**Product**
A battery-powered multirotor drone that sprays field crops, for contract sprayers who run whole fleets.

**Why**
- Fleet owners renegotiate prices every season and count hectares per day.
- It is a mid-priced working tool. Purchase price matters, and so does quick repair in the field.

**Goals**
- Carry 40 L (40 kg) of liquid and hover for 7 minutes fully loaded.
- Spray at least 10 L/min, with drop size adjustable in flight from 50 to 300 µm.
- Report the remaining liquid during flight.
- Fly planned lines, follow the terrain and detect obstacles.
- If one motor stops, come down under control.

**Limits**
- Ready to fly, without liquid: at most 60 kg.
- With rotors turning: at most 3.5 m in length and in width.
- For transport: folds by hand, without tools, onto a truck bed 2 m wide and 2 m long.
- It must refuse to start while any lock of its folding structure is open.

**Must work with**
- The battery that customers already own: 52.2 V, 30 Ah, 12 kg, 12 kW continuous.
- Battery body: 150 × 300 × 324 mm. A rib 39 mm wide on each narrow side guides it, 318 mm over both ribs. It hangs on a ledge above each rib, 330 mm over both ledges. Its blade socket faces down.
- Battery change without tools.

**Environment and service**
- Spray mist, fertiliser, dust and light rain; rinsed after each day's work.
- Lands on rough field edges.
- Motors, their electronics, propellers and pumps are changed in the field with hand tools and no soldering.

**Volume**
- 20,000 a year. Processes and suppliers are open.

**Design reasoning**

**Seven minutes from one pack**

The pack holds 52.2 V × 30 Ah = 1,566 Wh. With 90 % usable, 12 kW lasts 1,410 / 12,000 h = 7.0 minutes, so full-load hover may draw no more than 12 kW. Power rises with mass to the power 1.5, so the allowed 60 kg is too heavy for that time. I set a budget of 50.45 kg, or 90.45 kg at take-off. Strength is still worked at the brief's limit of 100 kg, with lift at twice hover: 2 × 981 / 4 = 490 N on each arm.

**Eight rotors on four arms**

Three layouts fit within 3.5 m.

- Eight rotors in a flat ring can be about 1 m across. Their total disc area is 6.3 m², but they need eight folding arms.
- Four 1.7 m rotors have 9.1 m² and need about a fifth less ideal power. A stopped motor then leaves a corner with no lift.
- Four coaxial pairs of 1,372 mm cover 5.9 m², with four arms and a second rotor at every corner.

I take the pairs. Ideal hover power is 4 × 222 N × 7.9 m/s = 7.0 kW, so propellers, motors and controllers together must reach 58 %, still to be measured.

**Folding 3.15 m onto a truck**

The rotors sweep about 3.15 m across and 2.8 m lengthwise. Each arm swings on one upright M8 bolt. The rear hinges sit about 130 mm above the front ones, and the side beams slope 13° between them, so the rear arms fold forward over the front arms. Clips on the beams hold the folded arms. The blades fold too, on their own pivots.

The arm tube is aluminium 6061-T6, 45 × 2 mm. At the mouth of its root socket the stress is 490 N × 682 mm / 2,781 mm³ = 120 MPa, against about 275 MPa yield. Carbon fibre would save some 0.2 kg per arm, under 1 % of take-off mass, at a higher price.

At the hinge, 490 N × 768 mm spread over bushes 48.6 mm apart gives 7.7 kN on each. That is 38 MPa on a 12 × 17 mm PTFE-lined bush.

A hook lever pulls the arm against a stop with 500 N at 96 mm, or 48 N·m. The rear rotors are canted 7°, which pulls their arms toward folding with 490 × sin 7° × 0.724 = 43 N·m, so the joint stays shut in steady flight. Whether the 5 N·m to spare covers a hard yaw must be worked out. The hook stops 3° over centre and a plunger latches it. A reed switch on each lock opens with it, so that the flight controller can refuse to start.

**Spray that starts under a rotor**

Pressure nozzles tie drop size to flow. A spinning disc sets it by speed, so each rear arm carries a 78 mm disc turning at up to 14,000 rpm. It hangs below the lower rotor, in the downwash. A bracket round the rotor would have to reach past its 686 mm radius. Instead, a fixed 18 mm tube runs down through the lower motor, with hose and cable inside it.

That tube sets the motor's core: a shaft bore of 20 mm and bearings of 25 mm bore. All eight motors share this core, and the front arms use it for the radio aerials.

**Motor, bearings and blades**

The bought stator and magnet ring give 48 rpm/V, or 0.2 N·m/A. Hover takes 34 A in each phase, worth about 42 A of direct current, so 8.3 N·m against 10 N·m rated and 17 N·m peak. A wave spring preloads the two bearings with 280 N, more than the 245 N that one rotor lifts in the worst case if the pair shares the load evenly. The upper rotor usually lifts more; past 57 % of the pair's 490 N it beats the spring, so its share must be measured.

The blades are moulded in PBT-GF30, which stays stiff when wet, as nylon does not. Each turns on a steel sleeve that takes the bolt's preload. A disc spring alone presses its friction washers, with 320 N.

**A tank that is weighed**

The tank is blow-moulded HDPE with 3 mm walls. It rests on four 100 kg load cells on the beams, and two swinging keepers hold it down with 1.5 mm of play, so the weight still reads true. A funnel with a strainer snaps on its neck.

Two impeller pumps hang under it, driven through plastic cups by magnets, so there is no shaft seal for chemicals to attack. At 10 L/min each 6 mm hose bore carries 5 L/min at 2.9 m/s.

**Frame and processes at 20,000 a year**

Two die-cast end frames (A380) carry the hinges, and two 25 × 70 × 2 mm box beams join them. Bending at the tank's rear support is 490 N × 0.73 m = 358 N·m. Even at a section with a 12 mm cable hole that makes 77 MPa. Two 8 mm spring pins at each joint carry the arm's moment into the beam.

Arm roots, motor bases, motor housings and controller cases are die-cast too, and machined only at seats and holes. Their walls are drafted for it. Arms, beams and crossbars are sawn stock drilled in jigs, and the skids are bent tube. Covers, guards and pump housings are injection moulded. The blade hubs are forged, because they hold the blades' pull.

**Current, signals and hoses**

Hover draws 12,000 / 52.2 = 230 A, or 29 A for each controller. Coated copper busbars at both ends feed each controller through its own AWG12 pair. The power links and the signal leads to the nose run inside the beams. Arm harnesses pass each hinge in a loop and then run inside the tube, with the spray hose in the rear arms.

Speed controllers have their own CAN bus and a backup throttle line. Radars, stereo camera, positioning aerials, flow meter and battery connector are bought units.

**Building and mending it**

Beams and end frames are pinned first, then the landing gear goes on. Boards, trays and busbars follow. Each arm is built aside with its harness, motors and controllers, and hung on its bolt. Then come avionics, propellers, atomizers, tank and pumps, guards and hoods, and the battery last.

Controllers and motors join by 4 mm bullet plugs, so either is changed without soldering. The battery slides down flared guides with 1 mm of play a side until a spring latch catches.

**Check against the brief**

The larger rotors, longer arms, stronger atomizer motors, sealed atomizer plug and unlike six-pole plugs called for below are not yet in the model: it still has the 1,372 mm rotors, their shorter arms, the 100 W atomizer motors, the unbroken lead and the like plugs.

- 40 L payload: the tank holds it, at about 43 L, but at the mass estimated below, lifting it takes more than the pack's 12 kW: missed.
- 7 minutes at full load within 12 kW: missed, by estimate. The mass budget just gives 7.0 minutes. Parts and wiring as drawn may bring the empty craft to about 54.5 kg, an estimate. Hover would then draw 12.8 kW and last 6.6 minutes, a miss. Ideal power falls as diameter grows, so before release the rotors must go to at least 1,372 × 12.8 / 12 = 1,463 mm, on longer arms. The 3.5 m limit leaves room, but added weight, motor torque, blade flutter, arm loads and folded size must be worked out again.
- At most 60 kg: 50.45 kg budgeted, but about 54.5 kg estimated, before the larger rotors and longer arms; to be weighed.
- At most 3.5 m: met, 3.15 m.
- Truck bed: met as drawn, about 1.75 m wide and 1.35 m long. The trailing blades set the width, so it must be checked again with longer ones.
- Folding and battery change without tools: met, with hand levers and a thumb latch.
- Customers' battery: the body fits. Its 39 mm ribs run in 41 mm slots, and its ledges hang on the guides. The places of its socket's poles and latch notch are assumed, and must be measured on a customer's pack.
- No start unlocked: four lock sensors report an open lock; to be tested with the flight software.
- 10 L/min and 50 to 300 µm: missed for fine drops. Throwing 5 L/min off a rim at 14,000 rpm, or 57 m/s, takes 0.083 × 57² = 270 W, and each atomizer motor has 100 W. It must be stronger, with driver, fuses, leads and plugs to match; drop sizes are to be tested.
- Remaining liquid: met by weighing; accuracy to be tested.
- Planned lines, terrain and obstacles: to be tested.
- One motor stopped: to be tested. Rebalanced, the hardest-worked rotors lift 887 / 6 = 148 N and need about 11 N·m, above the 10 N·m rating but below peak. Whether they bear that heat until touchdown must be worked out.
- Mist, fertiliser, dust, rain, rinsing and rough landings: to be tested. Boards are varnished and plugs sealed, but the covers are open at the sides and only stop splashes. No pressure washer.
- Field repair: met for controllers, pumps and six of the eight motors and propellers. It is missed for the lower rear motors and propellers: they come off only over the nozzle tube, and the atomizer's lead runs unbroken to the spray board and must first be drawn out of the arm. Before release that lead must get a sealed plug at the atomizer, small enough to pass through the nozzle tube. The tube's 14 mm bore leaves only 6 mm beside the 8 mm hose, so the plug's size, the order of threading and its room above the atomizer's motor have still to be worked out.
- Price: not costed.

Weak spots that stay open:

- Blade flutter is estimated at 2,750 rpm. A full pack of 58.8 V could spin an unloaded motor to 2,820 rpm, so the controllers must cap speed at 2,500 rpm. That leaves 9 % on an estimate, so flutter must be measured before release. Hover needs at most 1,500 W / 8.3 N·m = 181 rad/s, or 1,730 rpm, and with one motor stopped √(8/6) times that, or 2,000 rpm.
- Two six-pole sockets on the signal board, 16 mm apart, differ only by label. One must get a plug that doesn't fit the other's socket.
- The only liquid filter is the strainer in the neck. Unless tests show that the pumps don't clog, the outlet needs a finer one.

design.py (build123d, millimetres) builds the pieces and their assembly, and ends with product, the parts list, where each made piece names the folder of its shop programs. Its other words: bodies: what moves as one, the first standing still; joins: how the copies of a body hold; joints: a tree, each at 0 in the pose drawn; flexible: thin and springy; stops: copies that meet at the end of a range; order: each copy with the way it comes from, and how far; show: about six seconds of the product at work; bends: pressed aside as the other moves; carries: the load of its use; yearly: how many are made in a year; spec: the ratings, loads, sizes and flows of such a product; drives: what moves each axis; tools: tool points with their payload; balances: it walks, flies, swims or balances; harnesses: wires and cables with their ends, holds and runs, cut to length. Part 1 of 4:

FILE: design.py
"""Coaxial eight-rotor crop sprayer, 40 litres. Laid out with x forward, y left and the skids on z = 0; it stands with its nose toward +y."""
import math
from collections import namedtuple
from functools import cache

from build123d import *


ADD, CUT, KEEP = Mode.ADD, Mode.SUBTRACT, Mode.INTERSECT
X, Y, Z = Vector(1, 0, 0), Vector(0, 1, 0), Vector(0, 0, 1)
SIDES = (1, -1)
TAP_DRILL = {3: 2.5, 4: 3.3, 5: 4.2, 6: 5, 8: 6.8}
EARS = [(3, 3.2), (7, 2.4)]  # thickness and hole of two moulded ears that a 2.9 tapping screw joins

# End frames: own x points away from the tank, the back of the web is x = 0
End = namedtuple("End", "name x z heading pitch lean sweep arm roll rake")
FRONT = End("front", x=320, z=484, heading=0, pitch=-4, lean=0, sweep=64, arm=768, roll=0, rake=-5.5)
REAR = End("rear", x=-220, z=612, heading=180, pitch=0, lean=4, sweep=52, arm=724, roll=7, rake=18)
FOLDED = 178  # heading of a folded arm
WEB, FLANGE_DEPTH, FRAME_DEPTH, FRAME_HALF, FORK_HALF = 3.5, 36, 114, 38, 33
KNEE_Y, HINGE_X, HINGE_OUT = 125, 22, 90
LUG_LENGTH, LUG_HALF, RIB_DEPTH, CUTTER, CUT_FLOOR = 98, 32, 21, 20, 6
LUG_PIN_D, LUG_PINS, LUG_SCREW = 8, [(12, -18), (86, 4)], (71, 4)  # from the web, and from the middle of the lug
COVER_SCREW, CONNECTOR_SCREW, BUFFER_Y = (22, 84), (22, 52), 100
WEB_BOARD, WEB_BOARD_X, WEB_BOARD_SCREW = (150, 56), 9, (70, 23)
DUCT_Y, DUCT_Z, DUCT_D = 173.7, 17, 12  # three cable ways into each end of a beam

# Side beams, landing gear
SLOPE, DECK_X, DECK_Z = 13, 50, 549
BEAM_W, BEAM_H, BEAM_WALL, BEAM_OUT = 25, 70, 2, 190
BEAM_Y = BEAM_OUT - BEAM_W / 2
SKID_D, SKID_WALL, SKID_BEND, TRACK, SPLAY = 22, 2, 45, 264, 9
SKID_ARCH = [(-255, 0), (-158, 111), (80, 111), (190, 0)]
LEG_INSET, LEG_TOP, SADDLE_SCREW = 35, 22, (19.5, 9)
BAR_D, BAR_WALL, TEE_UP, TEE_SCREW, BAR_GAP = 16, 1.5, 188, 32, 14
CLIP_AT, CLIP_W, CLIP_SCREW, CLIP_MOUTH, MOUNT_H = 156, 30, 20, 36, 4.5
RIVET_NUT_D, RIVET_NUT_H = 6, 8.5  # M4, flush head, as set

# Arms: own x runs outward from the hinge axis
TUBE_D, TUBE_WALL, TUBE_OFF, TUBE_PLAY = 45, 2, 40, 0.1
ROOT_D, ROOT_BACK, ROOT_SEAT, ROOT_END, ROOT_SCREW, GUSSET_HALF = 53, -6, 22, 86, 34, 29.5
BARREL_HALF, BUSH_D, BUSH_LENGTH, SLEEVE_D, SLEEVE_WALL, EAR_HALF = 31.8, 14, 17, 12, 1.95, 3.5
POST, LEVER_PIVOT, LEVER_T, LEVER_OPEN = (-16, -96), (12, -96), 7, 30
ECCENTRIC_D, ECCENTRIC_THROW, ECCENTRIC_HEX, ECCENTRIC_HEAD, OVER_CENTRE = 11, 0.5, 17, 3, 3
SPRING_D, SPRING_BORE, SPRING_T, SPRING_FREE, SPRING_FITTED = 22.5, 11.2, 0.6, 1.4, 1  # disc spring DIN 2093 C 22.5, 320 N as fitted
CATCH_AT, CATCH_D, CATCH_STROKE, MAGNET_AT, MAGNET, SENSOR_D, SENSOR_GAP = (26, 8), 5, 5, (-39, 11), (5, 3), 10, 3  # from the lever's pivot

# Motor pods: the origin is where arm axis and rotor axis cross
BASE_BACK, BASE_SEAT, BASE_NOSE, BASE_SIDE, BASE_HALF = -138, -78, 66, 28.5, 30
BASE_SCREW, MOTOR_SCREW, GUARD_SCREW, WINDOW_X, WINDOW_D = -102, (58, 21), (40, 12), -38, 25
SEAL_X, SEAL_T, SEAL_HOLES = -88, 8, [(0, -6.5, 11.8), (0, 9, 7.8)]  # wires, hose: y, z, diameter
QUILL_D, QUILL_WALL, QUILL_TOP, QUILL_SCREW_Z = 18, 2, -14, -22
BEARING_BORE, BEARING_D, BEARING_W, BEARING_Z = 25, 37, 7, (37, 81)  # ISO 15 size 6805, sealed
SHAFT_D, BEARING_SEAT = BEARING_BORE - 0.01, BEARING_D - 0.02  # g5, so that the spring can preload the inner rings, and N7
SHAFT_BORE, SHAFT_END, SHAFT_HEAD, BELL_BORE, SHAFT_GRIP = 20, 31.5, 29, 25.5, 0.06
SPACER_D, SPACER_WALL, SPACER_Z = 28, 1.4, (BEARING_Z[0] + BEARING_W + 0.1, BEARING_Z[1] - 0.1)
PRELOAD_GAP = 1.5  # nested wave spring, 2.4 high when free and 280 N as fitted
CIRCLIP_GROOVE, CIRCLIP_T, CIRCLIP_Z = (23.9, 1.3), 1.2, BEARING_Z[0] - PRELOAD_GAP  # DIN 471
STATOR_D, STATOR_H, STATOR_BORE, STATOR_Z, SLOTS, POLES = 100, 33, 70, 52, 36, 42
LEAD_ANGLE, LEAD_R, LEAD_Z = 68, 43, 44  # where the phase leads leave
RING_D, RING_SEAT, RING_Z, GLUE_PLAY = 112, 107, (50, 92.5), 0.04
BELL_TOP, HUB_Z, HUB_SCREW_R, FAN_D, FAN_TOP, FAN_SCREW_R = 97, 108, 21, 128, 103, 42
CLAMP_T, CLAMP_H, CLAMP_RING, PIVOT_R, WASHER_T, BLADE_ROOT_T, BLADE_FOLD = 4.5, 11, 56, 45, 1, 10, 107
BLADE_Z = HUB_Z + CLAMP_H
PIVOT_D, PIVOT_WALL, PIVOT_LENGTH, CAP_LAND, CAP_BORE = 11, 1.4, 2 * (CLAMP_H - CLAMP_T), 3, 31
GUARD, GUARD_WALL = [(78, 69, 22), (74, 67, 42), (61, 60.9, 62)], 2.5  # half length, half width, height
GUARD_EAR = (-77.5, 46)
# x from the pivot, leading edge, trailing edge, thickness, twist, rise; these thicknesses keep flutter above 2700 rpm
BLADE = [(16, 13.5, -13.5, 9.6, 0, 0), (56, 16, -19, 9.8, 8, 0), (100, 27, -42, 8, 17, 1), (150, 35, -60, 6, 18, 3), (210, 36, -62, 5.9, 15, 5),
         (280, 33, -55, 5.9, 12, 9), (350, 29, -47, 5.7, 10, 14), (420, 25, -40, 5.3, 9, 20), (490, 21, -34, 4.6, 8, 27),
         (555, 16, -29, 3.7, 7, 34), (605, 9, -27, 2.8, 6, 40), (641, -2, -25, 2, 6, 45)]
BLADE_SLOTS, BLADE_SKIN = [(23, 7, 2), (56, 8.6, 3.6), (140, 16, 12)], 4.3  # x, pitch and width of three slots under the shank
ESC_X, ESC_SIZE, ESC_DEPTH, ESC_SCREW, ESC_LID_T, ESC_BOARD = -76.5, (125, 59), 20, (56.5, 23.5), 2, (117, 51)
SUPPLY_X, SUPPLY_PITCH, SUPPLY_HOLE, PHASE_X, PHASE_PITCH, PHASE_HOLE = 34.5, 11, 5, 55, 7.2, 3  # bullet sockets of the controller board
PAD_SIZE, PAD_X, PAD_T, PAD_GAP, BOARD_T, ESC_BOARD_Z, LID_PEGS = (32, 46), 8, 2, 1.6, 1.6, 14.4, (-22.4, -7.5, 7.5, 22.4)

# Nozzle stalks: the origin is the knee
KNEE_Z, STALK_D, STALK_TOP, STALK_GRIP, STALK_PIN, CRANK = -238, 25, 96, 24, 60, 66
HEAD_D, HEAD_TOP, SPINNER_D, SPINNER_Z, DISC_D, DISC_Z = 46, -48, 41, (-120, -88), 78, -136
STALK_SCREWS = [(15, 80), (-15, 40), (CRANK + 26, -104), (CRANK - 26, -104)]
STALK_SLIT, STALK_TURN, DISC_PEG_R, AERIAL_Z = 0.4, 180 - REAR.sweep, 26, (-142, -256)

# Tank, funnel, pumps
TANK_WALL, TANK_R, TANK_CROWN, SHOULDER, SHOULDER_HALF = 3, 16, 1, 47, 202
SHOULDER_DENTS, DENT_Z = [(0, 110, 30, 6), (118, 76, 24, 13)], 86  # along the beam, width, height, depth
NECK_X, NECK_D, NECK_TOP, NECK_GRIP, BEAD, BEAD_Z = 195, 100, 778, 22, 0.8, -16
SUMP_Z, OUTLET_X, OUTLET_D, OUTLET_Z, OUTLET_GRIP = 248, 16, 36, 238, 20
OUTLET_TIP, OUTLET_RING, GASKET, GASKET_T, GASKET_GAP = 31.2, (26, 31), (100, 92), 4, 2.7  # seats of the O-ring and of the funnel's gasket
CROSS_SCREW, STUB_END = (17.5, 17, 33), 35.2  # two screws through the ears of the pump's collar hang it on the outlet's ring
FUNNEL_W, FUNNEL_R, FUNNEL_H, FUNNEL_CONE, FUNNEL_WALL, FUNNEL_LEDGE = 246, 34, 150, 52, 2, 5.4
PUMP_SEAT, PUMP_FACE, PUMP_FLANGE, PUMP_SCREW, PORT_Y, PORT_END = 22, 49, 62, 24, 35, -46
METER_X, METER_TOP = (-66, -38), 62
CORD_GAP = 1.15  # room for a 1.5 O-ring, squeezed 23 %
CELLS, CELL_SCREWS, CELL_END, CELL_DUCT = [(u, side) for side in SIDES for u in (-40, 180)], (-30, -44), -52, -76  # along the beam and side
CELL_H, CELL_SADDLE, CELL_SEAT, CELL_STOP = 18, 12, 8, 0.4
KEEPER_AT, KEEPER, KEEPER_TAIL, KEEPER_PLAY = 70, (20, 40, 3), 10, 1.5

# Battery, covers, electronics
BATTERY_X, BATTERY_SIZE, BATTERY_Z, GUIDE_TOP, GUIDE_SCREW = -132, (150, 300), (376, 700), 48, 20
GUIDE_SLOT, GUIDE_FLARE, FLARE_ANGLE = 41, 8, 30
COVER_WALL, COVER_R, COVER_HALF = 2.5, 14, 122
NOSE_LENGTH, NOSE_TOP, NOSE_FLOOR, TAIL_LENGTH, TAIL_TOP, TAIL_FLOOR = 240, 128, -58, 152, 54, -54
NOSE_EARS, TAIL_EARS = [(136, 126), (204, 104)], [(134, 107), (156, 40)]
BUSBAR, BUSBAR_X, BUSBAR_Z, BUSBAR_SCREW, STUD = (36, 110, 3), (68, 110), -22, 26, (9, 46)
CONNECTOR_TOP, HOSE_HOLE = 58, (48, 78)
LATCH_X, LATCH_Z, LATCH_BITE, LATCH_STROKE, FUSE_AT = (45, 67), 66, 4, 6, (40, -30, 47.5)  # on the battery connector
CLAMP_POST, PILLAR_CAP, CLAMP_TURN, CLAMP_LOOP = (62, 96, -11), 11, 17, (17, 0, 7)  # cable clamp beside each hinge
RADAR_X, RADAR_D, RADAR_H, RADAR_SCREW_R = 166, 84, 136, 28
RTK_AT, GIMBAL_X, GIMBAL_DROP, GIMBAL_SCREW, GIMBAL_LEAD = (62, 84), 132, 30, 44, -72
VISION_X, VISION_SIZE, VISION_SCREW = 228, (30, 124, 26), (208, 50)
AVIONICS_X, AVIONICS_Z, AVIONICS_SIZE, AVIONICS_EAR = 166, -32, (64, 100, 22), (16, 58)
GEL_D, GEL_HOLE, GEL_T, KEEL_H = 9.6, 7.5, 3, 16  # the avionics float on four gel bushes, on two keels of the tray
FLIGHT_BOARD, FLIGHT_SCREW, FLIGHT_Z, RADIO_Y, RADIO_SCREW = (56, 92), (23, 41), 8, -12, 25
TAIL_RADAR_Y, TAIL_RADAR_SCREW = -157, 18


# ---------------------------------------------------------------- features
Bore = namedtuple("Bore", "at along d depth thread reamed", defaults=(0, False))


def tan(angle):
    return math.tan(math.radians(angle))


def polar(r, angle, z=0):
    return Vector(r * math.cos(math.radians(angle)), r * math.sin(math.radians(angle)), z)


def corners(a, b):
    return [(i * a, j * b) for i in SIDES for j in SIDES]


def spot(place, *point):
    return (place * Pos(*point)).position


def way(place, *direction):
    return (spot(place, *direction) - place.position).normalized()


def seat(at, up):
    return Plane(Vector(at), z_dir=Vector(up)).location


def both_sides(half):
    """A closed outline from its half on the positive side of the first coordinate."""
    return [*half, *[(-a, b) for a, b in reversed(half)]]


def outline(points, plane=Plane.XY, r=0, inset=0):
    if sum(a[0] * b[1] - b[0] * a[1] for a, b in zip(points, [*points[1:], points[0]])) < 0:
        points = points[::-1]
    with BuildSketch(plane) as sketch:
        Polygon(*points, align=None)
        if inset:
            offset(amount=-inset, kind=Kind.INTERSECTION)
        if r:
            fillet(sketch.vertices(), r)
    return sketch.sketch


def panel(width, height, r=0, at=(0, 0), plane=Plane.XY, turn=0):
    with BuildSketch(plane) as sketch:
        with Locations(at):
            if 2 * r >= max(width, height):
                Circle(r)
            elif 2 * r >= height:
                SlotOverall(width, height, rotation=turn)
            elif r:
                RectangleRounded(width, height, r, rotation=turn)
            else:
                Rectangle(width, height, rotation=turn)
    return sketch.sketch


def oval(a, b, z):
    with BuildSketch(level(z)) as sketch:
        Ellipse(a, b)
    return sketch.sketch


def level(z):
    return Plane.XY.offset(z)


def rise(sketch, height, angle=0, mode=ADD):
    """Extrudes a sketch, backward for a negative height; it narrows by the draft angle on its way."""
    face = sketch.face()
    pull = face.normal_at() * math.copysign(1, height)
    with BuildPart() as prism:
        extrude(face, height)
        if angle:
            draft([f for f in prism.faces() if abs(f.normal_at().dot(pull)) < 0.5], Plane(face.center(), z_dir=pull), angle)
    add(prism.part, mode=mode)


def turned(profile, plane=Plane.XY, mode=ADD, r=0):
    """Revolves a profile of (radius, height) about the plane's normal."""
    revolve(outline(profile, Plane(plane.origin, plane.x_dir, -plane.y_dir), r), Axis(plane.origin, plane.z_dir), mode=mode)


def ring(outer, inner, z0, z1, plane=Plane.XY, mode=ADD):
    turned([(inner / 2, z0), (outer / 2, z0), (outer / 2, z1), (inner / 2, z1)], plane, mode)


def boss(at, along, d, length, angle=0, mode=ADD):
    turned([(0, 0), (d / 2, 0), (d / 2 - length * tan(angle), length), (0, length)], Plane(Vector(at), z_dir=Vector(along)), mode)


def block(xs, ys, zs, r=0, mode=ADD):
    rise(panel(abs(xs[1] - xs[0]), abs(ys[1] - ys[0]), r, (sum(xs) / 2, sum(ys) / 2), level(min(zs))), abs(zs[1] - zs[0]), mode=mode)


def drill(bores):
    """Drilled holes with their points; a thread is drawn plain at its major diameter."""
    for b in bores:
        r = (TAP_DRILL[b.d] if b.thread else b.d) / 2
        mouth = [(b.d / 2, 0), (b.d / 2, b.thread), (r, b.thread)] if b.thread else [(r, 0)]
        turned([(0, 0), *mouth, (r, b.depth), (0, b.depth + 0.6 * r)], Plane(Vector(b.at), z_dir=Vector(b.along)), CUT)


def facets(first, reach, angle, others, r):
    """The sharp core of a faceted body, r inside its skin: one outline drafted both ways, trimmed by the others."""
    with BuildPart() as core:
        for side in SIDES:
            rise(outline(*first, inset=r), side * reach, angle)
        for other in others:
            extrude(outline(*other, inset=r), 1000, both=True, mode=KEEP)
    return core.part


def skin(core, r):
    with BuildPart() as part:
        add(core)
        offset(amount=r, kind=Kind.ARC)
    return part.part


def mirrored(shape, plane):
    with BuildPart() as part:
        add(shape)
        mirror(about=plane, mode=Mode.REPLACE)
    return part.part


def pipe(points, bend, d, bore=0, mode=ADD):
    with BuildLine() as path:
        FilletPolyline(*points, radius=bend)
    with BuildSketch(Plane(Vector(points[0]), z_dir=Vector(points[1]) - Vector(points[0]))) as section:
        Circle(d / 2)
        if bore:
            Circle(bore / 2, mode=CUT)
    sweep(section.sketch, path.wire(), mode=mode)


# ---------------------------------------------------------------- skeleton
HEADING, FLIP = Rot(0, 0, 90), Rot(180, 0, 0)
DECK = Pos(DECK_X, 0, DECK_Z) * Rot(0, SLOPE, 0)
PUMP = Pos(OUTLET_X, 0, OUTLET_Z - STUB_END)


def beam_z(x, above=0):
    return DECK_Z - (x - DECK_X) * tan(SLOPE) + above / math.cos(math.radians(SLOPE))


def end_place(end):
    return Pos(end.x, 0, end.z) * Rot(0, end.pitch, end.heading)


def cheek_place(end, side):
    return Pos(0, side * KNEE_Y, 0) * Rot(side * end.lean, 0, 0)


def hinge_place(end, side):
    return cheek_place(end, side) * Pos(HINGE_X, side * HINGE_OUT, 0) * Rot(0, 0, side * end.sweep)


def arm_place(end, side):
    return end_place(end) * hinge_place(end, side)


def pod_place(end, side):
    return arm_place(end, side) * Pos(end.arm, -side * TUBE_OFF, 0) * Rot(-side * end.roll, 0, 0)


def stalk_place(side):
    return pod_place(REAR, side) * Pos(0, 0, KNEE_Z) * Rot(0, 0, side * STALK_TURN)


def saddle_place(end, side):
    """On the outer face of a beam: z up the leg, y outward."""
    x = end.x - math.copysign(LEG_INSET, end.x)
    return Pos(x, side * BEAM_OUT, beam_z(x)) * Rot(0, end.rake, 90 - side * 90)


def saddle_screws(end, side):
    return [spot(saddle_place(end, side), a, 0, b) for a, b in corners(*SADDLE_SCREW)]


def leg_points(end, side):
    """Top, kink and foot corner of a leg."""
    saddle = saddle_place(end, side)
    top, up = spot(saddle, 0, SKID_D / 2, LEG_TOP), way(saddle, Z)
    low = top - up * ((top.Z - SKID_D / 2) / up.Z)
    return top, low + up * ((TRACK - abs(top.Y)) / tan(SPLAY)), Vector(low.X, side * TRACK, low.Z)


def skid_points(side):
    arch = [Vector(x, side * (TRACK - z * tan(SPLAY)), z + SKID_D / 2) for x, z in SKID_ARCH]
    return [*leg_points(REAR, side), *arch, *reversed(leg_points(FRONT, side))]


def tee_place(end, side):
    """On a leg: x along the crossbar, z through the tee's two halves."""
    _, kink, foot = leg_points(end, side)
    up = (kink - foot).normalized()
    return Plane(foot + up * TEE_UP, -side * Y, (-side * Y).cross(up)).location


def clip_point(end):
    """Where the folded arm lies in its clip: x, and how far out from and above the middle of the beam's face."""
    p = spot(arm_place(end, 1) * Rot(0, 0, FOLDED - end.sweep), CLIP_AT, -TUBE_OFF, 0)
    return p.X, abs(p.Y) - BEAM_OUT, p.Z - beam_z(p.X)


def clamp_place(end, side):
    x, y, z = CLAMP_POST
    return end_place(end) * Pos(x, side * y, z) * Rot(0, 0, side * CLAMP_TURN)


def keeper_place(side):
    """Under a beam: y toward the tank, z down."""
    return DECK * Pos(KEEPER_AT, side * BEAM_Y, -BEAM_H / 2) * Rot(0, 0, 90 - side * 90) * FLIP


def lug_z(end):
    return beam_z(end.x) - end.z


def lug_fall(end):
    """How far the beam's axis climbs over the length of a lug."""
    return LUG_LENGTH * tan(SLOPE - end.pitch) * (1 if end is FRONT else -1)


def lug_place(end, side, back, off):
    """On the outer face of a beam, over the frame's lug: z outward."""
    z = lug_z(end) + lug_fall(end) / 2 * back / LUG_LENGTH + off * math.copysign(1, lug_fall(end))
    return seat(spot(end_place(end), -back, 0, z) + Y * (side * BEAM_OUT), side * Y)


def sensor_place(end, side):
    """On the inner face of a cheek, over the shut lock's magnet: z outward."""
    return hinge_place(end, side) * (Location() if side > 0 else FLIP) * Pos(*LEVER_PIVOT) * Pos(*MAGNET_AT, FORK_HALF)


def duct_place(end, side, k):
    return end_place(end) * seat((WEB, side * DUCT_Y, lug_z(end) + k * DUCT_Z), X)


# ---------------------------------------------------------------- frame and landing gear
def frame_section(end, half, reach):
    knee = [(KNEE_Y - k * half * tan(end.lean / 2), k * half) for k in SIDES] if end.lean else []
    tip = [tuple(spot(cheek_place(end, 1), 0, reach, k * half))[1:] for k in SIDES]
    return both_sides([*knee[:1], *tip, *knee[1:]])


def frame_passes(end):
    """Start and end (y, z), top and floor (x) of each cut that faces the cheeks and the screw pads; the inner ones step over the rib."""
    inner, outer, pad, step, passes = FORK_HALF - CUTTER / 2, FRAME_HALF + CUTTER / 2, COVER_SCREW[1] + 16, RIB_DEPTH + 3, []
    for side, k in corners(1, 1):
        for z, stop, top, floor in ((inner, 8, FRAME_DEPTH, step), (inner, HINGE_OUT - 12, step, CUT_FLOOR), (outer, 8, FRAME_DEPTH, CUT_FLOOR)):
            passes.append([*(tuple(spot(cheek_place(end, side), 0, side * y, k * z))[1:] for y in (HINGE_OUT + 32, stop)), top, floor])
    return passes + [[(-pad, k * outer), (pad, k * outer), FLANGE_DEPTH, CUT_FLOOR] for k in SIDES]


def frame_bores(end):
    home, bores = end_place(end).inverse(), []
    for side in SIDES:
        hinge = hinge_place(end, side)
        bores += [Bore(spot(hinge, x, side * y, FRAME_HALF), way(hinge, -Z), 8.1, 2 * FRAME_HALF + 3) for x, y in ((0, 0), POST)]
        bores += [Bore(spot(home, p - side * Y * BEAM_WALL), way(home, -side * Y), 5, 14, 11) for p in saddle_screws(end, side)]
        *pins, screw = (spot(home * lug_place(end, side, *p), 0, 0, -BEAM_WALL) for p in (*LUG_PINS, LUG_SCREW))
        bores += [Bore(p, way(home, -side * Y), LUG_PIN_D, 11) for p in pins] + [Bore(screw, way(home, -side * Y), 6, 14, 11)]
        bores.append(Bore(spot(sensor_place(end, side), 0, 0, FRAME_HALF - FORK_HALF), way(sensor_place(end, side), -Z), 4.5, 8))
        bores += [Bore((WEB, side * DUCT_Y, lug_z(end) + k * DUCT_Z), -X, DUCT_D, 8) for k in (-1, 0, 1)]
        bores += [Bore((COVER_SCREW[0], side * COVER_SCREW[1], k * FRAME_HALF), -k * Z, 4, 14, 11) for k in SIDES]
        bores.append(Bore((CONNECTOR_SCREW[0], side * CONNECTOR_SCREW[1], FRAME_HALF), -Z, 4, 14, 11) if end is REAR else Bore((WEB, side * BUFFER_Y, 0), -X, 6.6, 6))
    return bores + [Bore((WEB_BOARD_X, y, z), -X, 3, 13, 10.5) for y, z in corners(*WEB_BOARD_SCREW)]


def end_frame(end, machined):
    """A die-cast channel whose flanges run out into the cheeks of two arm hinges."""
    post, edge, c = spot(hinge_place(end, 1), *POST, 0), KNEE_Y + HINGE_OUT + 17, lug_z(end)
    half = [(-8, edge + 1), (HINGE_X + 14, edge), (post.X + 12, post.Y + 8), (post.X + 12, post.Y - 13), (FLANGE_DEPTH, KNEE_Y + 2)]
    fall, face = lug_fall(end), BEAM_OUT - BEAM_WALL
    with BuildPart() as part:
        rise(outline(frame_section(end, FRAME_HALF + 1.25, 120), Plane.YZ), FRAME_DEPTH + 2, 0.55)
        rise(outline(frame_section(end, FORK_HALF - 0.1, 140), Plane.YZ.offset(WEB + FRAME_DEPTH)), -FRAME_DEPTH, 0.8, CUT)
        rise(panel(2 * KNEE_Y - 12, 72.6, 5, plane=Plane.YZ.offset(WEB + 40)), -40, 1.5, CUT)
        extrude(outline([*half, *[(x, -y) for x, y in reversed(half)]], r=7), 80, both=True, mode=KEEP)
        for side in SIDES:
            cheek = Plane(cheek_place(end, side) * Plane.YZ.location)
            rise(panel(50, 2 * GUSSET_HALF + 3, 6, (side * (HINGE_OUT + 17), 0), cheek.offset(WEB + 1)), -WEB - 2, 4, CUT)  # room for the folded root
            rise(panel(6, 71, 0, (side * (face - 3), (face - KNEE_Y) * tan(end.lean)), Plane.YZ.offset(WEB)), RIB_DEPTH - WEB, 1.5)  # leads the arm's moment from the flanges into the lug
            loft([panel(9.4, 2 * LUG_HALF, 0, (side * (face - 3.2), c), Plane.YZ),
                  panel(7, 2 * LUG_HALF - abs(fall) - 3, 0, (side * (face - 3.2), c + fall / 2), Plane.YZ.offset(-LUG_LENGTH))])
            for y, z in [(COVER_SCREW[1], k * 34) for k in SIDES] + [(CONNECTOR_SCREW[1], 34)] * (end is REAR):
                boss((WEB, side * y, z), X, 9.4, 27, 1.5)
        for y, z in corners(*WEB_BOARD_SCREW):
            boss((WEB, y, z), X, 7.5, WEB_BOARD_X - WEB, 3)
        if machined:
            for a, b, _, floor in frame_passes(end):
                run = Vector(b) - Vector(a)
                rise(panel(run.length + CUTTER, CUTTER, CUTTER / 2, (Vector(a) + Vector(b)) / 2, Plane.YZ.offset(floor), math.degrees(math.atan2(run.Y, run.X))), FRAME_DEPTH, mode=CUT)
            for side in SIDES:
                block((-LUG_LENGTH - 1, 0), (side * face, side * (face + 5)), (-45, 45), mode=CUT)
            drill(frame_bores(end))
    return part.part


def make_front_frame(machined=True):
    return end_frame(FRONT, machined)


def make_rear_frame(machined=True):
    return end_frame(REAR, machined)


def beam_end(end):
    """Where the beam's axis meets that frame's web, and the angle of the cut."""
    normal = way(end_place(end), X)
    return (end_place(end).position - DECK.position).dot(normal) / way(DECK, X).dot(normal), end.pitch - SLOPE


def beam_bores(side):
    home, out, bores = (DECK * Pos(0, side * BEAM_Y, 0)).inverse(), side * Y, []
    for end in (FRONT, REAR):
        x = clip_point(end)[0]
        bores += [Bore(spot(home, p), -out, 5.5, 5) for p in saddle_screws(end, side)]
        bores += [Bore((home * lug_place(end, side, *p)).position, -out, d, 5) for p, d in (*((pin, LUG_PIN_D) for pin in LUG_PINS), (LUG_SCREW, 6.6))]
        bores += [Bore(spot(home, x + k * CLIP_SCREW, side * BEAM_OUT, beam_z(x)), -out, RIVET_NUT_D, 5) for k in SIDES]
    bores += [Bore(spot(home, BATTERY_X, side * (BEAM_OUT - BEAM_W), beam_z(BATTERY_X) + k * GUIDE_SCREW), out, RIVET_NUT_D, 5) for k in SIDES]
    bores.append(Bore((KEEPER_AT, 0, -BEAM_H / 2), Z, RIVET_NUT_D, 5))
    bores += [Bore((u + CELL_DUCT, 0, BEAM_H / 2), -Z, DUCT_D, 5) for u, s in CELLS if s == side]
    return bores + [Bore((u + du, 0, BEAM_H / 2), -Z, RIVET_NUT_D, 5) for u, s in CELLS if s == side for du in CELL_SCREWS]


def side_beam(side):
    ends = [beam_end(REAR), beam_end(FRONT)]
    with BuildPart() as part:
        extrude(panel(BEAM_W, BEAM_H, 3, plane=Plane.YZ), 320, both=True)
        extrude(panel(BEAM_W - 2 * BEAM_WALL, BEAM_H - 2 * BEAM_WALL, 1, plane=Plane.YZ), 320, both=True, mode=CUT)
        cuts = [(u + z * tan(angle), z) for (u, angle), zs in zip(ends, ((50, -50), (-50, 50))) for z in zs]
        extrude(outline(cuts, Plane.XZ), BEAM_W, both=True, mode=KEEP)
        drill(beam_bores(side))
    return part.part


def make_left_beam():
    return side_beam(1)


def make_right_beam():
    return side_beam(-1)


SADDLE_T, SADDLE_PIN, SADDLE_CROWN = 5, -8, SKID_D + 7
SADDLE_BORES = [*[Bore((a, SADDLE_T, b), -Y, 5.5, 8) for a, b in corners(*SADDLE_SCREW)], Bore((0, SADDLE_CROWN, SADDLE_PIN), -Y, 5, 13, 10)]


def saddle(radius, floor, low, top):
    """A drafted U round the leg, from y = floor outward."""
    r, flank = SKID_D / 2, polar(radius, 2)
    foot = flank.X + (r + flank.Y - floor) * tan(2)
    with BuildPart() as part:
        with BuildSketch():
            with BuildLine():
                Polyline((flank.X, r + flank.Y), (foot, floor), (-foot, floor), (-flank.X, r + flank.Y))
                ThreePointArc((-flank.X, r + flank.Y), (0, r + radius), (flank.X, r + flank.Y))
            make_face()
        extrude(amount=50, both=True)
        extrude(outline([(-1, low), (29, low + 1), (29, top - 1), (-1, top)], Plane.YZ), 30, both=True, mode=KEEP)
    return part.part


def leg_groove():
    return saddle(SKID_D / 2 + 0.02, -1, -45, LEG_TOP + 0.8)


def make_leg_socket(machined=True):
    """Holds a leg against the beam; a screw pins the tube, and the closed top backs it up in a hard landing."""
    with BuildPart() as part:
        rise(panel(54, 64, 8, (0, -3), Plane.XZ), -SADDLE_T, 2)
        add(saddle(SKID_D / 2 + 3, 1, -33, LEG_TOP + 4))
        boss((0, SKID_D - 1, SADDLE_PIN), Y, 12, SADDLE_CROWN - SKID_D + 1, 4)
        add(leg_groove(), mode=CUT)
        if machined:
            drill(SADDLE_BORES)
    return part.part


def skid_bores(side):
    pins = [Bore(spot(saddle_place(end, side), 0, SKID_D, SADDLE_PIN), -side * Y, 5.2, 5) for end in (FRONT, REAR)]
    return pins + [Bore(spot(tee_place(end, side), 0, 0, SKID_D / 2), way(tee_place(end, side), -Z), 4.5, SKID_D + 3) for end in (FRONT, REAR)]


def skid(side):
    with BuildPart() as part:
        pipe(skid_points(side), SKID_BEND, SKID_D, SKID_D - 2 * SKID_WALL)
        drill(skid_bores(side))
    return part.part


def make_left_skid():
    return skid(1)


def make_right_skid():
    return skid(-1)


BAR_HALF = tee_place(REAR, 1).position.Y
CROSSBAR_BORES = [Bore((x, 0, BAR_D / 2), -Z, 4.5, BAR_D + 3) for x in (TEE_SCREW, 2 * BAR_HALF - TEE_SCREW, *[BAR_HALF - TAIL_RADAR_Y + k * TAIL_RADAR_SCREW for k in SIDES])]
TEE_SEATS = [(0, 14.5), (TEE_SCREW, 12)]
TEE_GATE = polar(14, 90 - SPLAY, TEE_SEATS[0][1])


def make_crossbar():
    with BuildPart() as part:
        ring(BAR_D, BAR_D - 2 * BAR_WALL, BAR_GAP, 2 * BAR_HALF - BAR_GAP, Plane.YZ)
        drill(CROSSBAR_BORES)
    return part.part


TEE_AXES = Plane((0, 0, 0), -Z, polar(1, 90 - SPLAY)), Plane((0, 0, 0), -Z, X)


def tee_room():
    with BuildPart() as part:
        ring(SKID_D, 0, -40, 40, TEE_AXES[0])
        ring(BAR_D, 0, 0, 50, TEE_AXES[1])
    return part.part


@cache
def make_tee_half():
    leg, bar = TEE_AXES
    with BuildPart() as part:
        turned([(0, -30), (14, -26), (14, 26), (0, 30)], leg)
        turned([(0, 0), (11, 0), (11, 42), (0, 45)], bar)
        rise(outline([(6, -24), (38, -8), (38, 8), (14, 22)]), 3, 3)
        split(bisect_by=level(0.2))
        for x, z in TEE_SEATS:
            boss((x, 0, z - 6), Z, 10, 6, 4)
        boss(TEE_GATE, -Z, 3, 2, -10)
        add(tee_room(), mode=CUT)
        for x, z in TEE_SEATS:
            boss((x, 0, 0), Z, 4.9, z, 1, CUT)
    return part.part


def make_tee_mate():
    return mirrored(make_tee_half(), Plane.XZ)


CLIP_BORES = [Bore((k * CLIP_SCREW, 4, 0), -Y, 4.5, 7) for k in SIDES]


def arm_clip(end, machined):
    """A ribbed cradle of hard TPU (74 Shore D) that the folded arm snaps into."""
    _, out, up = clip_point(end)
    r, axis, mouth = TUBE_D / 2, Plane((0, out, up), Y, X), CLIP_MOUTH / 2
    with BuildPart() as part:
        for side in SIDES:
            rise(panel(4.3, 34, 0, (2.15, 0), Plane.YZ), side * (CLIP_SCREW + 6), 0.6)
            rise(outline([(2, -11), (out - 22, up - 14), (out - 22, up + 14), (2, 11)], Plane.YZ), side * 1.5, 1)
            for k in SIDES:
                rise(outline([(2, k * 11 - 2), (out - 14, up + k * 18 - 2), (out - 14, up + k * 18 + 2), (2, k * 11 + 2)], Plane.YZ), side * (CLIP_W / 2 - 1), 1)
        rim = [(0, CLIP_W / 2), (r + 3.8, CLIP_W / 2), (r + 4, 2.4), (r + 13.9, 2.2), (r + 14, 0)]
        turned([*rim, *[(a, -b) for a, b in reversed(rim[:-1])]], axis)
        for side in SIDES:
            boss(axis.origin, side * X, TUBE_D, CLIP_W / 2, -3, CUT)
            rise(outline([(out + 13, up - mouth), (out + 40, up - r - 8), (out + 40, up + r + 8), (out + 13, up + mouth)], Plane.YZ), side * CLIP_W, -1, CUT)
        if machined:
            drill(CLIP_BORES)
    return part.part


def make_front_arm_clip(machined=True):
    return arm_clip(FRONT, machined)


def make_rear_arm_clip(machined=True):
    return arm_clip(REAR, machined)


# ---------------------------------------------------------------- arms
ROOT_BORES = [Bore((0, 0, BARREL_HALF), -Z, BUSH_D, 2 * BARREL_HALF + 6, reamed=True), Bore(Vector(*LEVER_PIVOT, EAR_HALF) + Y * ECCENTRIC_THROW, -Z, 6.1, 10),
              Bore(Vector(*LEVER_PIVOT, EAR_HALF) + Vector(CATCH_AT), -Z, CATCH_D + 2 * ECCENTRIC_THROW + 0.2, 10), *[Bore((ROOT_SCREW, -TUBE_OFF, k * GUSSET_HALF), -k * Z, 5, 13, 10) for k in SIDES]]


def make_arm_root(machined=True):
    axis, r = Plane((0, -TUBE_OFF, 0), Z, X), ROOT_D / 2
    with BuildPart() as part:
        for k in SIDES:  # a cored gusset leads the lift's moment from the socket into the ends of the barrel
            rise(outline([(-11, -2), (-5, -13), (-4, -46), (58, -46), (58, -32), (5, 9)], r=4), k * GUSSET_HALF, 1)
            boss((0, 0, 0), k * Z, 24.6, BARREL_HALF, 1)
            rise(outline([(2.2, -13.6), (12.2, -4.2), (49, -33.5), (2.2, -33.5)], level(k * BARREL_HALF), 4), k * (1.5 - BARREL_HALF), 1, CUT)
        turned([(0, ROOT_BACK), (r, ROOT_BACK), (r, ROOT_END - 8), (r + 1, ROOT_END - 6), (r + 1, ROOT_END), (0, ROOT_END)], axis)
        for k in SIDES:
            stop = POST[0] + SLEEVE_D / 2
            rise(outline([(-4, -60), (stop, -86), (stop, -108), (44, -108), (52, -60)], r=3), k * EAR_HALF, 3)
        turned([(0, ROOT_BACK), (21.8, ROOT_BACK), (20.4, ROOT_BACK + 3), (21, ROOT_SEAT + 1), (22.25, ROOT_END), (0, ROOT_END)], axis, CUT)
        for k in SIDES:
            boss((0, 0, k * BARREL_HALF), -k * Z, BUSH_D - 0.8, BARREL_HALF, 1.7, CUT)
        if machined:
            seat_r = (TUBE_D + TUBE_PLAY) / 2
            turned([(0, ROOT_SEAT), (seat_r, ROOT_SEAT), (seat_r, ROOT_END - 0.6), (seat_r + 0.6, ROOT_END), (0, ROOT_END)], axis, CUT)
            drill(ROOT_BORES)
    return part.part


def make_hinge_bush():  # ISO 3547 flanged bush; the frame's cheek shuts its flange in
    bore, r = SLEEVE_D / 2 + 0.03, BUSH_D / 2 + 0.02
    with BuildPart() as part:
        turned([(bore, 1), (10, 1), (10, 0), (r, 0), (r, 1.6 - BUSH_LENGTH), (r - 0.3, 1 - BUSH_LENGTH), (bore, 1 - BUSH_LENGTH)])
    return part.part


def make_hinge_sleeve():
    with BuildPart() as part:
        ring(SLEEVE_D, SLEEVE_D - 2 * SLEEVE_WALL, -FORK_HALF, FORK_HALF)
    return part.part


HOOK_FACE = POST[0] - LEVER_PIVOT[0] - SLEEVE_D / 2
HOOK, HOOK_R, LEVER_EYE = Pos(POST[0] - LEVER_PIVOT[0], 0, 0) * Rot(0, 0, OVER_CENTRE), 5, ECCENTRIC_D + 0.1
HOOK_MOUTH = -SLEEVE_D / 2, SLEEVE_D / 2 + 2
LEVER_BORES = [Bore((*CATCH_AT, LEVER_T), -Z, 8, LEVER_T + 6, LEVER_T + 3), Bore((*MAGNET_AT, LEVER_T), -Z, MAGNET[0] + 0.1, MAGNET[1])]


def make_lock_lever(machined=True):
    """Its hook is a cam that draws the root's ear against the frame's post and stops past dead centre, so that the load pulls it shut."""
    stock = 1
    shape = [(HOOK_FACE - 11, -7), (HOOK_FACE - 11, 17), (0, 16), (45, 25), (118, 27), (132, 18), (126, 10), (114, 16), (54, 11), (12, -12), (-10, -12), (-20, -7)]
    with BuildPart() as part:
        rise(outline(shape, level(-stock), 3), LEVER_T + 2 * stock, 3)
        if machined:
            block((-60, 140), (-20, 40), (0, LEVER_T), mode=KEEP)
            rise(panel(HOOK_MOUTH[1] - HOOK_MOUTH[0], 26, HOOK_R, (sum(HOOK_MOUTH) / 2, SLEEVE_D / 2 - 13), Plane(HOOK)), LEVER_T, mode=CUT)
            drill([Bore((0, 0, 0), Z, LEVER_EYE, LEVER_T), *LEVER_BORES])
    return part.part


def make_catch_body():
    """An index plunger in the lever; z = 0 on the lever's top."""
    with BuildPart() as part:
        ring(8, 0, -6, 11)
        with BuildSketch():
            RegularPolygon(5, 6, major_radius=False)
        extrude(amount=4)
        ring(CATCH_D + 0.1, 0, -6, 11, mode=CUT)
        ring(6.6, 0, 2, 4 + CATCH_STROKE, mode=CUT)
    return part.part


def make_catch_pin():
    """The plunger's own spring drives it into the root's ear; the lever opens only while its knob is pulled."""
    with BuildPart() as part:
        turned([(0, -11), (2, -11), (CATCH_D / 2, -10.5), (CATCH_D / 2, 11), (5, 11), (5, 15), (9, 18), (9, 20), (7, 22), (0, 22)])
        ring(6.4, 0, 2, 4)
    return part.part


SENSOR_LENGTH = FORK_HALF - EAR_HALF - LEVER_T - SENSOR_GAP


def make_lock_sensor():
    """Closes over the magnet of a shut lock; the motors don't start while one is open."""
    with BuildPart() as part:
        ring(SENSOR_D, 0, -SENSOR_LENGTH, 0)
        ring(4, 0, -7, 0, mode=CUT)
    return part.part


ECCENTRIC_BORES = [Bore((0, ECCENTRIC_THROW, 0), Z, 6.1, 12)]


def make_lock_eccentric():
    """The lever's pivot; turned with a spanner before its screw is tightened, it sets the hook's grip to 500 N (25 N to shut the handle)."""
    with BuildPart() as part:
        boss((0, 0, 0), Z, ECCENTRIC_D, LEVER_T + SPRING_FITTED)
        with BuildSketch(level(LEVER_T + SPRING_FITTED)):
            RegularPolygon(ECCENTRIC_HEX / 2, 6, major_radius=False)
        extrude(amount=ECCENTRIC_HEAD)
        drill(ECCENTRIC_BORES)
    return part.part


def tube_bores(end, side):
    ways = [(ROOT_SCREW, Z), (end.arm + BASE_SCREW, way(Rot(-side * end.roll, 0, 0), Z))]
    return [Bore(X * x + up * (k * TUBE_D / 2), -k * up, 5.2, 5) for x, up in ways for k in SIDES]


def arm_tube(end, side):
    with BuildPart() as part:
        ring(TUBE_D, TUBE_D - 2 * TUBE_WALL, ROOT_SEAT, end.arm + BASE_SEAT, Plane.YZ)
        drill(tube_bores(end, side))
    return part.part


def make_front_arm_tube():
    return arm_tube(FRONT, 1)


def make_right_rear_arm_tube():
    return arm_tube(REAR, 1)


def make_left_rear_arm_tube():
    return arm_tube(REAR, -1)


def make_cable_seal():
    """A rubber bung that grips wires and hose in the arm tube, slit so that it goes round the finished harness; in the front arms the hose's hole stays open as a drain."""
    r, half = TUBE_D / 2 - TUBE_WALL, SEAL_T / 2
    with BuildPart() as part:
        turned([(0, -half), (r - 0.2, -half), (r + 1.1, 0), (r - 0.2, half), (0, half)])
        for k in SIDES:
            rise(panel(1.2, r, 0, (0, SEAL_HOLES[0][1] - r / 2)), k * half, -2, CUT)
        for y, z, d in SEAL_HOLES:
            for k in SIDES:
                boss((y, z, 0), k * Z, d, half, -1, CUT)
    return part.part


BASE_BORES = [Bore((0, 0, -BASE_HALF), Z, QUILL_D + 0.03, 23, reamed=True), Bore((0, BASE_SIDE, QUILL_SCREW_Z), -Y, 4, 24, 21.5)]
for k in SIDES:
    BASE_BORES += [Bore((x, y, k * BASE_HALF), -k * Z, 5, BASE_HALF, 11) for x, y in corners(*MOTOR_SCREW)]
    BASE_BORES += [Bore((BASE_SCREW, 0, k * BASE_HALF), -k * Z, 5, 13, 10), Bore((WINDOW_X, k * BASE_SIDE, 0), -k * Y, WINDOW_D, 13)]
    BASE_BORES += [Bore((ESC_X + x, k * BASE_SIDE, z), -k * Y, 3, 11, 8.5) for x, z in corners(*ESC_SCREW)]
    BASE_BORES += [Bore((GUARD_SCREW[0], k * BASE_SIDE, j * GUARD_SCREW[1]), -k * Y, 4, 14, 11) for j in SIDES]


def base_trough():
    half = [(-62.5, 16), (-53, 16), (-53, 26.3), (-24, 26.3), (-23, 22.5), (-17, 22.5), (-16, 26.3), (36, 26.3), (37, 22), (43, 22), (44, 26.3), (53, 26.3), (53, 16), (62.5, 16)]
    with BuildPart() as part:
        rise(outline([*half, *[(x, -y) for x, y in reversed(half)]], level(BASE_HALF + 0.4)), 2.6 - 2 * BASE_HALF, 1.2)
    return part.part


def make_motor_base(machined=True):
    """An open trough on a tube socket, with a motor on each face and a controller on each side."""
    axis, top, length = Plane((0, 0, 0), Z, X), BASE_HALF + 0.4, 2 * BASE_NOSE
    with BuildPart() as part:
        turned([(0, BASE_BACK), (ROOT_D / 2, BASE_BACK), (ROOT_D / 2, -63), (0, -63)], axis)
        for k in SIDES:
            rise(panel(length, 2 * BASE_SIDE + 1.6, 8), k * top, 1)
            rise(panel(8, 2 * BASE_SIDE + 1.6, 1.5, (ESC_X - ESC_SCREW[0], 0)), k * 28.5, 1)
            boss((BASE_SCREW, 0, k * 22), k * Z, 13, top - 22, 4)
        add(base_trough(), mode=CUT)
        boss((0, 0, -28), Z, QUILL_D + 9, 28 + QUILL_TOP, 2)
        rise(panel(8.5, 16, 0, (0, 18), level(-28)), 11, 2)
        boss((0, 0, -top), Z, QUILL_D - 0.8, top + QUILL_TOP, 2.4, CUT)
        turned([(0, BASE_BACK), (22.25, BASE_BACK), (21, BASE_SEAT - 1), (20.4, BASE_SEAT), (20, -67), (14, -65), (13.6, -58), (0, -58)], axis, CUT)
        for k in SIDES:
            for x, y in corners(*MOTOR_SCREW):
                boss((x, y, k * top), -k * Z, 4, top, 1, CUT)
        if machined:
            seat_r = (TUBE_D + TUBE_PLAY) / 2
            block((BASE_BACK - 1, BASE_NOSE + 1), (-BASE_SIDE, BASE_SIDE), (-BASE_HALF, BASE_HALF), mode=KEEP)
            turned([(0, BASE_SEAT), (seat_r, BASE_SEAT), (seat_r, BASE_BACK + 0.6), (seat_r + 0.6, BASE_BACK), (0, BASE_BACK)], axis, CUT)
            drill(BASE_BORES)
    return part.part


def guard_body(inset=0):
    with BuildPart() as part:
        loft([oval(a - inset, b - inset, k * z) for k in (-1, 1) for a, b, z in GUARD[::k]], ruled=True)
    return part.part


def guard_mouth():
    with BuildPart() as part:
        rise(panel(70, 2 * BASE_HALF + 4, 4, (-65, 0), Plane.XZ), -59, 1)
    return part.part


def make_motor_guard():
    """Half of the barrel round the base, screwed to it outboard and to its twin above and below the arm."""
    x, z = GUARD_EAR
    with BuildPart() as part:
        add(guard_body())
        for k, (ear, _) in zip(SIDES, EARS):
            boss((x, 0, k * z), Y, 7.5, ear, 1)
            rise(panel(10, 3, 0, (x + 5, k * z), Plane.XZ), -ear, 1)
        with BuildPart(mode=CUT):
            add(guard_body(GUARD_WALL))
            for j in SIDES:
                boss((GUARD_SCREW[0], BASE_SIDE, j * GUARD_SCREW[1]), Y, 13, 50, -1.5, CUT)
        split(bisect_by=Plane.XZ.offset(-0.05), keep=Keep.BOTTOM)
        add(guard_mouth(), mode=CUT)
        for k, (ear, hole) in zip(SIDES, EARS):
            boss((x, 0, k * z), Y, hole, ear, 0.6, CUT)
        for j in SIDES:
            boss((GUARD_SCREW[0], BASE_SIDE + 2.5, j * GUARD_SCREW[1]), Y, 9.2, 50, -1.5, CUT)
            boss((GUARD_SCREW[0], BASE_SIDE, j * GUARD_SCREW[1]), Y, 4.5, 3, -2, CUT)
    return part.part


# ---------------------------------------------------------------- motors and propellers
FOOT_TOP, CARRIER_TOP = BASE_HALF + 7, BEARING_Z[1] + BEARING_W

def make_stator_carrier(machined=True):
    """Bearing tube on a cross-shaped foot; the stator sits on six ribs, and cooling air passes between them."""
    low, reach = BASE_HALF - 0.4, Vector(*MOTOR_SCREW)
    with BuildPart() as part:
        for k in SIDES:
            rise(panel(2 * reach.length + 13, 14, 6, plane=level(low), turn=k * math.degrees(math.atan2(reach.Y, reach.X))), FOOT_TOP - low, 3)
        boss((0, 0, low), Z, 46, CARRIER_TOP - low, 0.8)
        for angle in (0, 60, 120):
            rise(panel(STATOR_BORE + 4, 4.4, plane=level(low), turn=angle), STATOR_Z + STATOR_H - low, 0.9)
        turned([(0, low), (18.2, low), (17.6, BEARING_Z[0] + BEARING_W - 0.4), (17.2, BEARING_Z[0] + BEARING_W), (16.5, 62),
                (17.2, BEARING_Z[1]), (17.8, BEARING_Z[1] + 0.4), (18.2, CARRIER_TOP), (0, CARRIER_TOP)], mode=CUT)
        if machined:
            split(bisect_by=level(BASE_HALF))
            ring(STATOR_D, STATOR_BORE - GLUE_PLAY, STATOR_Z, CARRIER_TOP, mode=CUT)
            for mouth, floor, k in ((BASE_HALF, BEARING_Z[0] + BEARING_W, 1), (CARRIER_TOP, BEARING_Z[1], -1)):
                turned([(0, mouth), (BEARING_SEAT / 2 + 0.4, mouth), (BEARING_SEAT / 2, mouth + k * 0.4), (BEARING_SEAT / 2, floor), (0, floor)], mode=CUT)
            drill([Bore((x, y, FOOT_TOP), -Z, 5.5, 9) for x, y in corners(*MOTOR_SCREW)])
    return part.part


def make_stator():
    with BuildPart() as part:
        with BuildSketch(level(STATOR_Z)):
            Circle(STATOR_D / 2)
            Circle(STATOR_BORE / 2, mode=CUT)
            with PolarLocations(STATOR_D / 2, SLOTS):
                Rectangle(3, 2, mode=CUT)
            with Locations(*[(STATOR_BORE / 2 - 1, k * 3.5) for k in SIDES]):  # two keys straddle a rib of the carrier
                Rectangle(4, 3)
        extrude(amount=STATOR_H)
        for z, k in ((STATOR_Z, -1), (STATOR_Z + STATOR_H, 1)):
            turned([(38, z), (48, z), (48, z + k * 3), (46, z + k * 5), (40, z + k * 5), (38, z + k * 3)])
        rise(panel(6, 16, 0, polar(LEAD_R, LEAD_ANGLE), level(LEAD_Z), LEAD_ANGLE), 5)
    return part.part


def make_magnet_ring():
    with BuildPart() as part:
        ring(RING_D, RING_SEAT, *RING_Z)
        with BuildSketch(level(STATOR_Z)):
            with PolarLocations(STATOR_D / 2 + 2.2, POLES):
                Rectangle(3.2, 6.2)
        extrude(amount=STATOR_H)
    return part.part


HUB_SCREWS, FAN_SCREWS = [polar(HUB_SCREW_R, 90 * i + 40 * j) for i, j in corners(1, 1)], [polar(FAN_SCREW_R, 90 + 120 * i) for i in range(3)]  # an oblong, so that the blade bolts miss the cover's screws
BELL_BORES = [Bore(p + Z * HUB_Z, -Z, 5, 12.5, 10) for p in HUB_SCREWS] + [Bore(p + Z * BELL_TOP, -Z, 3, 9, 7) for p in FAN_SCREWS]


def make_rotor_bell(machined=True):
    deck, low, r = BELL_TOP - 3, CARRIER_TOP - 0.4, RING_SEAT / 2
    with BuildPart() as part:
        turned([(11.7, low), (14.2, low), (14.4, low + 3), (16.5, low + 3.4), (16.8, deck), (r - 3.4, deck), (r - 3, low), (r + 0.3, low), (r + 0.5, RING_Z[1] - 0.4),
                (RING_D / 2, RING_Z[1] - 0.4), (RING_D / 2 - 0.2, BELL_TOP), (17, BELL_TOP), (16.6, HUB_Z), (12.5, HUB_Z)])
        for i in range(6):
            rise(outline([tuple(polar(a, 60 * i + b))[:2] for a, b in ((31, -17), (48, -21), (49, 0), (48, 21), (31, 17))], level(BELL_TOP), 3), -3, 5, CUT)
        for p in HUB_SCREWS:
            boss(p + Z * BELL_TOP, Z, 10.6, HUB_Z - BELL_TOP, 2)
            boss(p + Z * deck, -Z, 10, 2, 5)
            boss(p + Z * HUB_Z, -Z, 4, 12, 2, CUT)
        for p in FAN_SCREWS:
            boss(p + Z * deck, -Z, 7.5, 2.5, 5)
        if machined:
            split(bisect_by=level(CARRIER_TOP))
            bore, spigot = BELL_BORE / 2, r - GLUE_PLAY / 2
            turned([(0, CARRIER_TOP), (bore, CARRIER_TOP), (bore, HUB_Z), (0, HUB_Z)], mode=CUT)
            turned([(spigot - 0.5, CARRIER_TOP), (spigot, CARRIER_TOP + 0.5), (spigot, RING_Z[1]), (60, RING_Z[1]), (60, CARRIER_TOP)], mode=CUT)
            drill(BELL_BORES)
    return part.part


def make_motor_shaft():
    """Hollow, so that the nozzle's tube passes through the lower motor. Only its step is tight in the bell, and it slides into the bearings by hand."""
    r, groove, z, step = SHAFT_D / 2, CIRCLIP_GROOVE[0] / 2, CIRCLIP_Z, (BELL_BORE + SHAFT_GRIP) / 2
    with BuildPart() as part:
        turned([(SHAFT_BORE / 2, SHAFT_END), (r - 0.5, SHAFT_END), (r, SHAFT_END + 0.5), (r, z - CIRCLIP_GROOVE[1]), (groove, z - CIRCLIP_GROOVE[1]), (groove, z), (r, z),
                (r, CARRIER_TOP + 0.5), (step, CARRIER_TOP + 1.5), (step, HUB_Z), (SHAFT_HEAD / 2 - 0.05, HUB_Z), (SHAFT_HEAD / 2 - 0.05, HUB_Z + 2.5), (SHAFT_BORE / 2, HUB_Z + 2.5)])
    return part.part


def make_wave_spring():
    """Preloads both bearings with more than the rotor's thrust. Its waves are drawn as the ring that they fill, 0.2 into circlip and bearing."""
    with BuildPart() as part:
        ring(28.7, 25.3, -0.2, PRELOAD_GAP + 0.2)
    return part.part


def make_bearing_spacer():
    """Backs the inner rings; it is 0.2 short, so that the spring's preload passes through the balls."""
    with BuildPart() as part:
        ring(SPACER_D, SPACER_D - 2 * SPACER_WALL, *SPACER_Z)
    return part.part


def make_cooling_cover():
    with BuildPart() as part:
        turned([(28, FAN_TOP), (FAN_D / 2, FAN_TOP), (FAN_D / 2 - 0.2, FAN_TOP - 2), (28.1, FAN_TOP - 2)])
        for i in range(18):
            rise(panel(15, 1.4, 0, polar(FAN_D / 2 - 8.5, 20 * i), level(FAN_TOP - 2), 20 * i), BELL_TOP - FAN_TOP + 2, 1.5)
        for p in FAN_SCREWS:
            boss(p + Z * (FAN_TOP - 2), -Z, 7.5, FAN_TOP - 2 - BELL_TOP, 2)
            boss(p + Z * FAN_TOP, -Z, 3.3, FAN_TOP - BELL_TOP, -1, CUT)
    return part.part


def make_blade_clamp(machined=True):
    """Two of these, face to face, make a propeller hub."""
    stock, waist = 1, [(PIVOT_R + 14, 12), (30, 16), (14, 33)]
    with BuildPart() as part:
        rise(outline(both_sides([*[(x, -y) for x, y in reversed(waist)], *waist]), level(-stock), 11), CLAMP_T + 2 * stock, 5)
        boss((0, 0, CLAMP_T), Z, CLAMP_RING + 3, CLAMP_H - CLAMP_T + stock, 5)
        if machined:
            block((-70, 70), (-40, 40), (0, CLAMP_H), mode=KEEP)
            ring(140, CLAMP_RING, CLAMP_T, CLAMP_H, mode=CUT)
            ring(SHAFT_HEAD, 0, 0, CLAMP_H, mode=CUT)
            ring(CAP_BORE, 0, CAP_LAND, CLAMP_H, mode=CUT)
            drill([Bore(p, Z, 5.5, CLAMP_H) for p in HUB_SCREWS] + [Bore((k * PIVOT_R, 0, 0), Z, 8.1, CLAMP_T) for k in SIDES])
    return part.part


CAP_D, CAP_H, CAP_BEAD = 56, 7.5, -CAP_LAND - 0.2


def make_hub_cap():
    """Covers the hub's screws and keeps rain out of the hollow shaft."""
    r, rim = SHAFT_HEAD / 2, CAP_D / 2
    with BuildPart() as part:
        turned([(0, CAP_H), (rim - 2, CAP_H), (rim - 0.3, CAP_H - 1.5), (rim, 0), (rim - 1.4, 0), (rim - 1.8, CAP_H - 2), (r + 0.6, CAP_H - 2), (r + 0.45, 0), (r - 0.05, 0),
                (r - 0.05, CAP_BEAD), (r + 0.4, CAP_BEAD), (r - 0.4, -7), (r - 1.5, -7), (r - 1.7, CAP_H - 2), (0, CAP_H - 2)])
    return part.part


def make_blade_washer():
    with BuildPart() as part:
        ring(29, PIVOT_D + 0.3, 0, WASHER_T)
    return part.part


def make_blade_sleeve():
    """The blade turns on it; it fills the hub's gap and takes the bolt's whole preload, so that only the disc spring presses the washers."""
    with BuildPart() as part:
        ring(PIVOT_D, PIVOT_D - 2 * PIVOT_WALL, -PIVOT_LENGTH / 2, PIVOT_LENGTH / 2)
    return part.part


def blade_section(x, lead, trail, thick, twist, lift):
    shank, land = max(0, 1 - (x - BLADE[0][0]) / 80), 0.4
    stations = [(0, 0, 0), (0.04, 0.5, 0.42), (0.13, 0.84, 0.7), (0.3, 1, 0.94), (0.5, 0.9, 1), (0.7, 0.63, 0.94), (0.87, 0.3, 0.7), (0.96, 0.1, 0.42), (1, 0, 0)]
    faces = []
    for k, share in ((1, 0.8 - 0.3 * shank), (-1, 0.2 + 0.3 * shank)):
        across = [(lead + (trail - lead) * s, foil + (root - foil) * shank) for s, foil, root in stations]
        faces.append([Vector(x, y, lift + y * tan(twist) + k * (land + (thick - 2 * land) * share * full)) for y, full in across])
    upper, lower = (Edge.make_spline(points, parameters=[0, 0.07, 0.17, 0.33, 0.51, 0.69, 0.85, 0.94, 1]) for points in faces)
    return Face(Wire([upper, Edge.make_line(faces[0][-1], faces[1][-1]), lower, Edge.make_line(faces[1][0], faces[0][0])]))


@cache
def make_blade_ccw():
    with BuildPart() as part:
        foil = loft([blade_section(*row) for row in BLADE])
        for k in SIDES:
            rise(panel(42, 30, 15, (6, 0)), k * BLADE_ROOT_T / 2, 2)
        with BuildPart(mode=CUT):  # narrow slots along the pull let the shank cool and leave it its full depth
            for i in (-1, 0, 1):
                rise(outline([(x, i * pitch + k * width / 2) for k in SIDES for x, pitch, width in BLADE_SLOTS[::k]], level(-14), 0.9), 28, 0.6)
            add(Pos(0, 0, -BLADE_SKIN) * foil, mode=KEEP)
        for k in SIDES:
            face, deep = k * BLADE_ROOT_T / 2, BLADE_ROOT_T / 2 - 1.8
            boss((0, 0, face), -k * Z, 22, deep, 2, CUT)
            for y in (-8.6, -2.9, 2.9, 8.6):
                rise(panel(21, 1.5, 0.75, (11.5, y), level(face)), -k * deep, 2, CUT)
            boss((0, 0, 0), k * Z, PIVOT_D + 7.5, BLADE_ROOT_T / 2, 2)
            boss((0, 0, 0), k * Z, PIVOT_D + 0.2, BLADE_ROOT_T / 2, -0.6, CUT)
    return part.part


def make_blade_cw():
    return mirrored(make_blade_ccw(), Plane.XZ)


# ---------------------------------------------------------------- speed controllers: z points away from the base
ESC_FLOOR, ESC_SEAT = ESC_DEPTH + 2.5, 7.5
ESC_BORES = [Bore((x, y, ESC_SEAT), -Z, 3.4, ESC_SEAT + 2) for x, y in corners(*ESC_SCREW)]


def notched(length, width, notch):
    """A rectangle with a square notch in each corner."""
    a, b = length / 2, width / 2
    return both_sides([(a - notch, -b), (a - notch, notch - b), (a, notch - b), (a, b - notch), (a - notch, b - notch), (a - notch, b)])
